We need a 90° union elbow that joins two half-inch fluoropolymer tubes in wet benches and chemical cabinets. Our customers run HF, hydrochloric and sulphuric acid, peroxide, ammonia and ultrapure water, and the liquid goes on to wafers, so nothing it touches may corrode, leach or shed. Plan on 30,000 elbows a year. Pressure is 13.1 bar at room temperature, with a proof test at 15 bar, then 6.9 bar at 93 °C and 3.4 bar at 150 °C.

The tube is 12.7 mm outside with a 1.57 mm wall. Fitters already flare the ends hot with their own tools. That gives a socket 13 mm inside and up to 12.5 mm deep, with an S-shaped step down to the tube; the wall at the step ends up between 1.35 and 1.57 mm. Their spare nuts and caps have a 3/4-20 UNEF thread, and I want ours to match. The bore mustn't drop below 8.5 mm anywhere, even when the joint is tight.

Space is short: keep it within 75 x 75 x 33 mm with both tubes connected. It hangs on the tubes with no bracket, so stay under 85 g. A gloved hand or an ordinary spanner has to seal it with no more than 1.5 N·m. Fitters go round again after the first heat-up, so leave at least a quarter turn for retightening. It also has to come apart and go back together when a line is changed.

**Design reasoning**

**What the joint has to hold**

Proof pressure is 15 bar, or 1.5 MPa. Over a 13.1 mm circle (135 mm²) it pushes each tube off with about 200 N. The joint must hold that and still press the tube against its seat harder than the liquid pushes back. The tightening torque is capped at 1.5 N·m, and the plastic will creep, so the joint must also accept retightening.

**One resin for everything**

Metals corrode or contaminate. Polypropylene is out at 150 °C with these acids. PTFE would survive but can't be injection moulded. PFA resists the whole list and flows into a mould, so the body is unfilled, unpigmented PFA.

The nuts stay dry, and PVDF would make them stiffer. But strong bases attack PVDF, and these cabinets see ammonia spills and fumes. The nuts are PFA too.

**A nose inside the flare**

The customer's flare is a socket, so the body carries a nose that fills it. The nut squeezes the step of the flare against a cone on the nose's tip. A loose insert in the tube would also work, but it adds a wetted piece and a second leak path at each port. An O-ring adds another material to the liquid. With an integral nose, the body is the only wetted piece we supply.

The nose is 13.1 mm across near the tip and 13.3 mm at the root, a light grip in a 13 mm socket. It is 14.5 mm long, 13.5 mm of it before the seat's rounded edge, so a 12.5 mm socket stops at least 1 mm short of the shoulder. The step of the flare sets the depth, not the cut end of the tube.

**How steep the seat is**

At 45° from the tip's face, the seat turns all of the axial force into inward squeeze on the nose. At 30° it turns 58% (tan 30°). The nose wall is only about 1.4 mm thick behind the seat, so I take 30°. The nut's clamping cone is parallel to the seat. A narrow edge there would give more pressure, but it would dig into the tube as the plastic creeps.

The 3/4-20 thread has a mean radius of 9.1 mm, and the nut rubs on the tube at about 6.9 mm. At a friction of 0.2, each newton of clamping costs about 3.9 N·mm, so 1.24 N·m gives 1,240 / 3.9 = 320 N. At a friction of 0.1 it gives about 600 N. Take 200 N of proof load from 320 N and 120 N remains. Spread over the whole straight part of the seat, 31 mm², that is 3.9 MPa against 1.5 MPa of liquid. I set 1.24 N·m as the least tightening torque.

The thread's lead angle is 1.3°. Even a friction of 0.1 holds up to 5.7°, so the nut stays where it is left.

**Where the nut stops**

An overtightened nut would crush the nose, so a 22 mm collar on the body stops it. With the nut on the collar, 0.1 mm remains between clamping cone and seat, so at nominal sizes a nut run down without a tube doesn't touch the seat. The moulding tolerances of both pieces could use that up and must still be added up. A wider gap would take travel from retightening.

With a tube in place, the cone touches the flare 1.4 to 1.7 mm before the stop: (1.35 − 0.1) / cos 30° for a thinned wall, (1.57 − 0.1) / cos 30° for a full one. That is just over one turn for sealing and retightening together. About 10 mm of thread, nearly eight turns, is engaged by then.

**Turning the corner**

A swept bend would flow best, but a solid straight core can't be pulled out of a curve. Two straight bores that meet at the corner can be moulded. The outside of the corner is rounded, inside and out, so the flow sweeps it and leaves no dead pocket.

The bore is 9.5 mm at the corner, against 9.56 mm in the tube. Draft of 0.5° opens it to 10.2 mm at the tips. The legs are 16 mm across, which leaves 3.25 mm of wall at the corner. A web ties the two collars together across the inside corner. It is hollowed to a 4 mm waist, because a thicker one would sink as it cools.

**Two nuts in one corner**

Short legs bring the nuts close together. The collars are 13.4 mm from the corner's centre, but the ribbed barrel has a radius of 14.35 mm at its open end. Two plain barrels would collide before they reached the collars. Each barrel therefore ends in a tapered lip, 26.5 mm across, which leaves about 0.5 mm between the nuts when both are on their stops.

The barrel is 29.2 mm across. At the 33 mm limit it would add about 10 g a nut and take the fitting past 85 g. Eighteen shallow flutes give grip: 1.24 N·m is 85 N at the ribs. A 24 mm hexagon takes a spanner. The body has no flats; the fitter holds the other leg, where 1.24 N·m is about 30 N at its end.

**Shaping both pieces for the mould**

At 30,000 bodies and 60,000 nuts a year, both are injection moulded. Machining from bar would leave cut surfaces in the liquid's path, where particles lodge.

The body's mould parts in the plane of the two legs. A slide on each leg forms the bore and the whole nose, so no parting line crosses a seat. The gate sits on a 5 x 3 mm pad behind one collar, away from the seats.

The nut's threaded core unscrews, and the flutes keep the nut from turning with it. They are open toward the mouth so that the nut can leave the mould. The tube passage is straight, 12.95 mm, which clears the tube by 0.25 mm. The thread runs on over the flare: a smooth 16.6 mm chamber for that whole length would leave 6.3 mm of wall, while the thread's roots leave about 5 mm under the ribs. Six pockets, 6 mm deep, thin the hexagon to a shell of 1.2 to 1.3 mm with a web to each corner.

**From mould to tube**

There are no bought parts. The gates are trimmed and the pieces inspected, washed, rinsed and dried. Both nuts are screwed on dry to 0.1 mm short of the collars, and the fitting is bagged. The fitter takes the nuts off, slips one over each tube, flares the ends, pushes them on and tightens.

**Check against the brief**

- Envelope: met. It measures 68.7 x 68.7 x 29.2 mm with the nuts touching full-wall flares, against 75 x 75 x 33 mm.
- Mass: met, about 75 g against 85 g.
- 13.1 bar at room temperature and 15 bar on proof: to be tested. On proof, the nose behind the seat, bore 10.2 mm and outside 13.1 mm, sees 1.5 MPa x 4.1 = 6.2 MPa of hoop stress, without help from the tube. The sharp edge where the bores cross raises the stress there, and each piece has a knit line opposite its gate, so the first shots are burst-tested.
- 6.9 bar at 93 °C and 3.4 bar at 150 °C: to be tested. The same sum gives 2.8 and 1.4 MPa, but creep decides.
- Bore: 9.5 mm as moulded. With a 0.3 mm gap between cone and seat, I estimate that a nut driven to its stop could close the nose's mouth from 10.2 to 8.8 mm. The 0.1 mm gap raises the squeeze on a full-wall flare from 1.27 to 1.47 mm. In proportion the mouth closes by 1.4 x 1.47 / 1.27 = 1.6 mm, to 8.6 mm. That is only 0.1 mm above the limit; to be tested.
- Sealing within 1.5 N·m: to be tested, by gloved hand and by spanner; 1.24 N·m should do it.
- Quarter turn (0.32 mm) for retightening: to be tested. With a thinned flare I estimate 1.0 mm left at a friction of 0.2, but only 0.33 mm at 0.1. There the tip may also take a slight set. A 0.3 mm gap between cone and seat would cost (0.3 − 0.1) / cos 30° = 0.23 mm of that and leave only 0.1 mm. As the 0.33 mm is an estimate with almost nothing to spare, the quarter turn must be tried on thinned flares before release.
- Tube and thread: to be tested. The nominal sizes fit, but nuts of other makes may differ inside, so try a real flare and a stock nut before cutting tools.
- Chemicals and cleanliness: corrosion met, as PFA resists the whole list. Leaching and shedding are to be tested on washed first shots, above all at the line where the two slides meet in the bore. A narrow crevice remains between the bore's mouth and the sealing band. Rinsing it is to be tested: if it doesn't come clean with a tube connected, the band must move in to the bore's mouth.
- Reuse: the joint unscrews and goes back together, but whether it seals again once seat and flare have crept is to be tested. A scratched nose means a new body.

One thick spot remains: the nut's wall is 6.3 mm beside the short flare chamber, and may sink. A filling simulation has to settle whether the barrel must be thinned there before its mould is made.

design.py (build123d, millimetres) builds the pieces and their assembly, and ends with product, the parts list, where each made piece names the folder of its shop programs. Its other words: bodies: what moves as one, the first standing still; joints: a tree, each at 0 in the pose drawn; stops: copies that meet at the end of a range; order: each copy with the way it comes from, and how far; show: about six seconds of the product at work; stands: false if it is held, hung or bolted down; mounted: what a wall, door or bench holds; comes_out: pulls right out; part_of: the larger machine; yearly: how many are made in a year; spec: the ratings, loads, sizes and flows of such a product.

FILE: design.py
from math import cos, radians, tan

from build123d import *


# Thread: 3/4-20 UNEF, the usual one on nuts, caps and valves for 1/2 in flares
THREAD_D = 19.05
PITCH = 1.27
THREAD_CHAMFER = 0.9  # reaches below the roots

# The nuts stand as shipped, without tubes. The flare's wall, 1.35 to 1.57 at the seat, meets the nut's
# cone just over one turn before the nut meets the collar; the gap there shows what is left for retightening.
LEAST_GAP = 0.1  # between clamping cone and seat, with the nut on the collar; wider, it costs retightening

# Body; lengths run from the centre of the corner
LEGS = (Plane.XY, Plane.ZY)  # up and to the left
LEG_D = 16
BORE_D = 9.5  # at the corner, its narrowest: full bore for 1/2 x 3/8 in tube
NECK_TO = 10.8
COLLAR_D = 22
COLLAR_FROM, COLLAR_TO = 12.4, 13.4
SHOULDER_AT = 27
NOSE_D = 13.1  # takes the 1/2 in flare, 13 inside, by hand
NOSE_ROOT_R = 0.8
TIP_AT = 41.5
TIP_LAND = 0.3
SEAT_ANGLE = 30  # from the tip's face; steeper, it would wedge the nose shut
SEAT_ROUND = 0.6
WEB_W = 7
WEB_WAIST = 4  # thicker, the corner would sink
WEB_HOLLOW_R = 2.4
WEB_FROM, WEB_TO = 9, 17  # along the mitre
GATE_PAD_W, GATE_PAD_T = 5, 3
SLIDE_DRAFT = 0.5  # of bores and noses

# Nut; heights run from its open end
NUT_AT = 13.5  # that end, from the centre of the corner
NUT_L = 39
BARREL_D = 29.2
BARREL_L = 26
BARREL_ROUND = 2
LIP_D = 26.5
LIP_L = 1.5
LIP_ROUND = 0.6
FLUTES = 18
FLUTE_W = 2.8
FLUTE_DEPTH = 0.7
FLUTE_TO = 22
HEX_AF = 24  # for a 24 mm spanner
HEX_TO = 35.5
HEX_WALL = 1.3
SPOKE_W = 1.3
POCKET_DEPTH = 6
POCKET_R = 0.5
SLEEVE_D = 16.4
PASSAGE_D = 12.95  # clears 1/2 in tube by 0.25; straight, as the core is screwed out of it
MOUTH_D = 19.5  # a plain lead-in, one pitch deep, squares the nut before its thread takes
NUT_THREAD_TO = 23.5  # runs on over the flare, which thins the barrel's wall
CHAMBER_D = 16.6  # backs the flare's knee
CHAMBER_ROUND = 2  # follows the flare over the seat's round
EDGE_ROUND = 0.4  # from clamping cone to passage
NUT_DRAFT = 0.6

SLIDE_TAPER = tan(radians(SLIDE_DRAFT))
NUT_TAPER = tan(radians(NUT_DRAFT))
CREST_AT = BARREL_L - BARREL_ROUND  # the barrel is widest here
CORNER_Z = BARREL_D / 2

# Seat and clamping cone are parallel, and press the flare close to the bore.
SEAT_SLOPE = tan(radians(SEAT_ANGLE))
TIP_R = BORE_D / 2 + TIP_AT * SLIDE_TAPER + TIP_LAND
SEAT_APEX = TIP_AT + TIP_R * SEAT_SLOPE
CLAMP_APEX = SEAT_APEX - COLLAR_TO + LEAST_GAP / cos(radians(SEAT_ANGLE))


def make_body():
    seat_from = SEAT_APEX - NOSE_D / 2 * SEAT_SLOPE
    nose_root = (NOSE_D / 2 + (seat_from - SHOULDER_AT) * SLIDE_TAPER, SHOULDER_AT)
    nose_end = (NOSE_D / 2, seat_from)
    with BuildPart() as body:
        # Web in the inside corner, from collar to collar, hollowed on both sides
        with BuildSketch(Plane((0, 0, 0), x_dir=(0, 1, 0), z_dir=(-1, 0, 1)).offset(WEB_FROM)):
            Rectangle(WEB_W, WEB_W)
            with PolarLocations(WEB_WAIST / 2 + WEB_HOLLOW_R, 2):
                Circle(WEB_HOLLOW_R, mode=Mode.SUBTRACT)
        extrude(amount=WEB_TO - WEB_FROM)
        for leg in LEGS:
            split(bisect_by=leg.offset(COLLAR_TO), keep=Keep.BOTTOM)

        # Each leg: neck, stop collar, threaded boss, shoulder and nose with its conical seat
        for leg in LEGS:
            with BuildSketch(leg * Plane.XZ.location) as outline:
                Polygon(
                    (0, 0),
                    (LEG_D / 2, 0),
                    (LEG_D / 2, NECK_TO),
                    (COLLAR_D / 2, COLLAR_FROM),
                    (COLLAR_D / 2, COLLAR_TO),
                    (THREAD_D / 2, COLLAR_TO),
                    (THREAD_D / 2, SHOULDER_AT - THREAD_CHAMFER),
                    (THREAD_D / 2 - THREAD_CHAMFER, SHOULDER_AT),
                    nose_root,
                    nose_end,
                    (TIP_R, TIP_AT),
                    (0, TIP_AT),
                    align=None,
                )
                fillet(outline.vertices().sort_by_distance(nose_root)[0], NOSE_ROOT_R)
                fillet(outline.vertices().sort_by_distance(nose_end)[0], SEAT_ROUND)
            revolve(axis=Axis(leg.location))

        # Pad behind one collar, where the gate is cut off
        with Locations((COLLAR_D / 2, 0, COLLAR_TO)):
            Box(COLLAR_D / 2, GATE_PAD_W, GATE_PAD_T, align=(Align.MAX, Align.CENTER, Align.MAX))

        # Heel, round inside too, so that the flow sweeps it
        with BuildSketch():
            Circle(LEG_D / 2)
            Circle(BORE_D / 2, mode=Mode.SUBTRACT)
            split(bisect_by=Plane.YZ)
        revolve(axis=Axis.Y, revolution_arc=90)

        # Two bores run into the heel without a step and keep their moulded skin
        for leg in LEGS:
            with BuildSketch(leg):
                Circle(BORE_D / 2)
            extrude(amount=TIP_AT, taper=-SLIDE_DRAFT, mode=Mode.SUBTRACT)
    return body.part


def make_nut():
    rib_r = BARREL_D / 2 - (CREST_AT - LIP_L) * NUT_TAPER
    floor_r = BARREL_D / 2 - FLUTE_DEPTH
    lip = (LIP_D / 2, 0)
    shoulder = (BARREL_D / 2 + BARREL_ROUND * NUT_TAPER, BARREL_L)
    chamber_from = NUT_THREAD_TO + THREAD_CHAMFER
    roof_at = CLAMP_APEX - CHAMBER_D / 2 * SEAT_SLOPE
    roof = (CHAMBER_D / 2, roof_at)
    edge = (PASSAGE_D / 2, CLAMP_APEX - PASSAGE_D / 2 * SEAT_SLOPE)
    with BuildPart() as nut:
        # Barrel with its tapered lip and rounded shoulder
        with BuildSketch(Plane.XZ) as outline:
            Polygon(
                (0, 0),
                lip,
                (floor_r - (FLUTE_TO - LIP_L) * NUT_TAPER, LIP_L),
                (rib_r, LIP_L),
                shoulder,
                (0, BARREL_L),
                align=None,
            )
            fillet(outline.vertices().sort_by_distance(shoulder)[0], BARREL_ROUND)
            fillet(outline.vertices().sort_by_distance(lip)[0], LIP_ROUND)
        revolve()

        # Grip flutes, open toward the lip
        with BuildSketch(Plane.XY.offset(FLUTE_TO)):
            with PolarLocations(BARREL_D / 2, FLUTES):
                Rectangle(FLUTE_W, FLUTE_W)
            Circle(floor_r, mode=Mode.SUBTRACT)
        extrude(amount=-FLUTE_TO, taper=-NUT_DRAFT, mode=Mode.SUBTRACT)

        # Hexagon and sleeve
        with BuildSketch(Plane.XY.offset(CREST_AT)):
            RegularPolygon(HEX_AF / 2, 6, major_radius=False)
        extrude(amount=HEX_TO - CREST_AT, taper=NUT_DRAFT)
        with BuildSketch(Plane.XY.offset(HEX_TO)):
            Circle(SLEEVE_D / 2)
        extrude(amount=NUT_L - HEX_TO, taper=NUT_DRAFT)

        # Six pockets leave a shell and a spoke to each corner
        with BuildSketch(Plane.XY.offset(HEX_TO)) as pockets:
            RegularPolygon(HEX_AF / 2 - HEX_WALL, 6, major_radius=False)
            Circle(SLEEVE_D / 2, mode=Mode.SUBTRACT)
            with PolarLocations(HEX_AF / 2, 6):
                Rectangle(HEX_AF / 2, SPOKE_W, mode=Mode.SUBTRACT)
            fillet(pockets.vertices(), POCKET_R)
        extrude(amount=-POCKET_DEPTH, taper=NUT_DRAFT, mode=Mode.SUBTRACT)

        # Lead-in, thread, flare chamber and clamping cone, behind the tube passage
        with BuildSketch(Plane.XZ) as room:
            Polygon(
                (0, 0),
                (MOUTH_D / 2, 0),
                (THREAD_D / 2, PITCH),
                (THREAD_D / 2, NUT_THREAD_TO),
                (CHAMBER_D / 2 + (roof_at - chamber_from) * NUT_TAPER, chamber_from),
                roof,
                edge,
                (PASSAGE_D / 2, NUT_L),
                (0, NUT_L),
                align=None,
            )
            fillet(room.vertices().sort_by_distance(roof)[0], CHAMBER_ROUND)
            fillet(room.vertices().sort_by_distance(edge)[0], EDGE_ROUND)
        revolve(mode=Mode.SUBTRACT)
    return nut.part


if __name__ == "__main__":
    body, nut = make_body(), make_nut()
    assembly = Compound(children=[
        Location((0, 0, CORNER_Z)) * body,  # Body-1
        Location((0, 0, CORNER_Z + NUT_AT)) * nut,  # Nut-1
        Location((-NUT_AT, 0, CORNER_Z), (0, -90, 0)) * nut,  # Nut-2
    ])


def on_leg(way, length, corner_z=CORNER_Z):
    return [way[0] * length, 0, corner_z + way[2] * length]


UP, LEFT = [0, 0, 1], [-1, 0, 0]
PORTS = [("upper nut", "Nut-1", UP), ("side nut", "Nut-2", LEFT)]
RUN_ON = round(360 * (NUT_AT - COLLAR_TO) / PITCH)
UNSCREW = round(360 * (SHOULDER_AT - NUT_AT) / PITCH)
OVERALL = NUT_AT + NUT_L + BARREL_D / 2
RATED_BAR = 13.1  # at 24 C
NUT_TORQUE = 1.24  # N m, the least that seals
BODY_THREADS = [
    {"male": True, "d": THREAD_D, "pitch": PITCH, "from": on_leg(way, SHOULDER_AT, 0), "to": on_leg(way, COLLAR_TO, 0)}
    for way in (UP, LEFT)
]
NUT_THREADS = [{"male": False, "d": THREAD_D, "pitch": PITCH, "from": [0, 0, PITCH], "to": [0, 0, NUT_THREAD_TO]}]

product = {
    "name": "PFA flare union elbow, 1/2 in",
    "yearly": 30000,
    "pieces": {
        "Body": {"folder": "body", "material": "PFA", "finish": "#bcbcc2 plastic", "threads": BODY_THREADS},
        "Nut": {"folder": "nut", "material": "PFA", "finish": "#cfd0de plastic", "threads": NUT_THREADS},
    },
    "bodies": {"elbow": ["Body-1"], "upper nut": ["Nut-1"], "side nut": ["Nut-2"]},
    "joints": [
        {"name": name, "type": "screw", "on": "elbow", "moves": name, "at": on_leg(way, NUT_AT), "axis": way,
         "pitch": PITCH, "range": [-RUN_ON, UNSCREW], "comes_out": True}
        for name, _, way in PORTS
    ],
    # A nut meets its collar only without a tube or when overtightened; in use the tube's wall stops it sooner
    "stops": [{"joint": name, "at": -RUN_ON, "between": [copy, "Body-1"]} for name, copy, _ in PORTS],
    "order": [
        {"put": ["Body-1"]},
        {"put": ["Nut-1"], "from": UP, "travel": TIP_AT},
        {"put": ["Nut-2"], "from": LEFT, "travel": TIP_AT},
    ],
    "show": [{"move": {name: angle}, "seconds": 1.5} for angle in (8 * 360, 0) for name, _, _ in PORTS],
    "stands": False,
    "mounted": ["Body-1"],  # no wall or bench holds it: it hangs on the two tubes
    "part_of": "chemical supply line of a wet bench",
    "spec": {
        "size": [OVERALL, BARREL_D, OVERALL],
        "grams": 75,
        "bar": RATED_BAR,
        "range_c": [0, 150],  # the rating falls to 6.9 bar at 93 C and 3.4 bar at 150 C
        "wetted": ["Body-1"],
        "meets": ["HF", "HCl", "H2SO4", "H2O2", "NH4OH", "ultrapure water"],
        "mates": [
            *(["Body-1", "flare nose 1/2", on_leg(way, TIP_AT), way] for way in (UP, LEFT)),
            *(["Body-1", "3/4-20 UNEF", on_leg(way, SHOULDER_AT), way] for way in (UP, LEFT)),
            *([copy, "flare nut passage 12.7", on_leg(way, NUT_AT + NUT_L), way] for _, copy, way in PORTS),
        ],
        "flows": [{"of": "ultrapure water", "bar": RATED_BAR, "in": on_leg(LEFT, TIP_AT - 1), "out": on_leg(UP, TIP_AT - 1), "bore": BORE_D}],
        "loads": [{"in": "Body-1", "bar": RATED_BAR}, *({"joint": name, "newton_metres": NUT_TORQUE} for name, _, _ in PORTS)],
    },
}
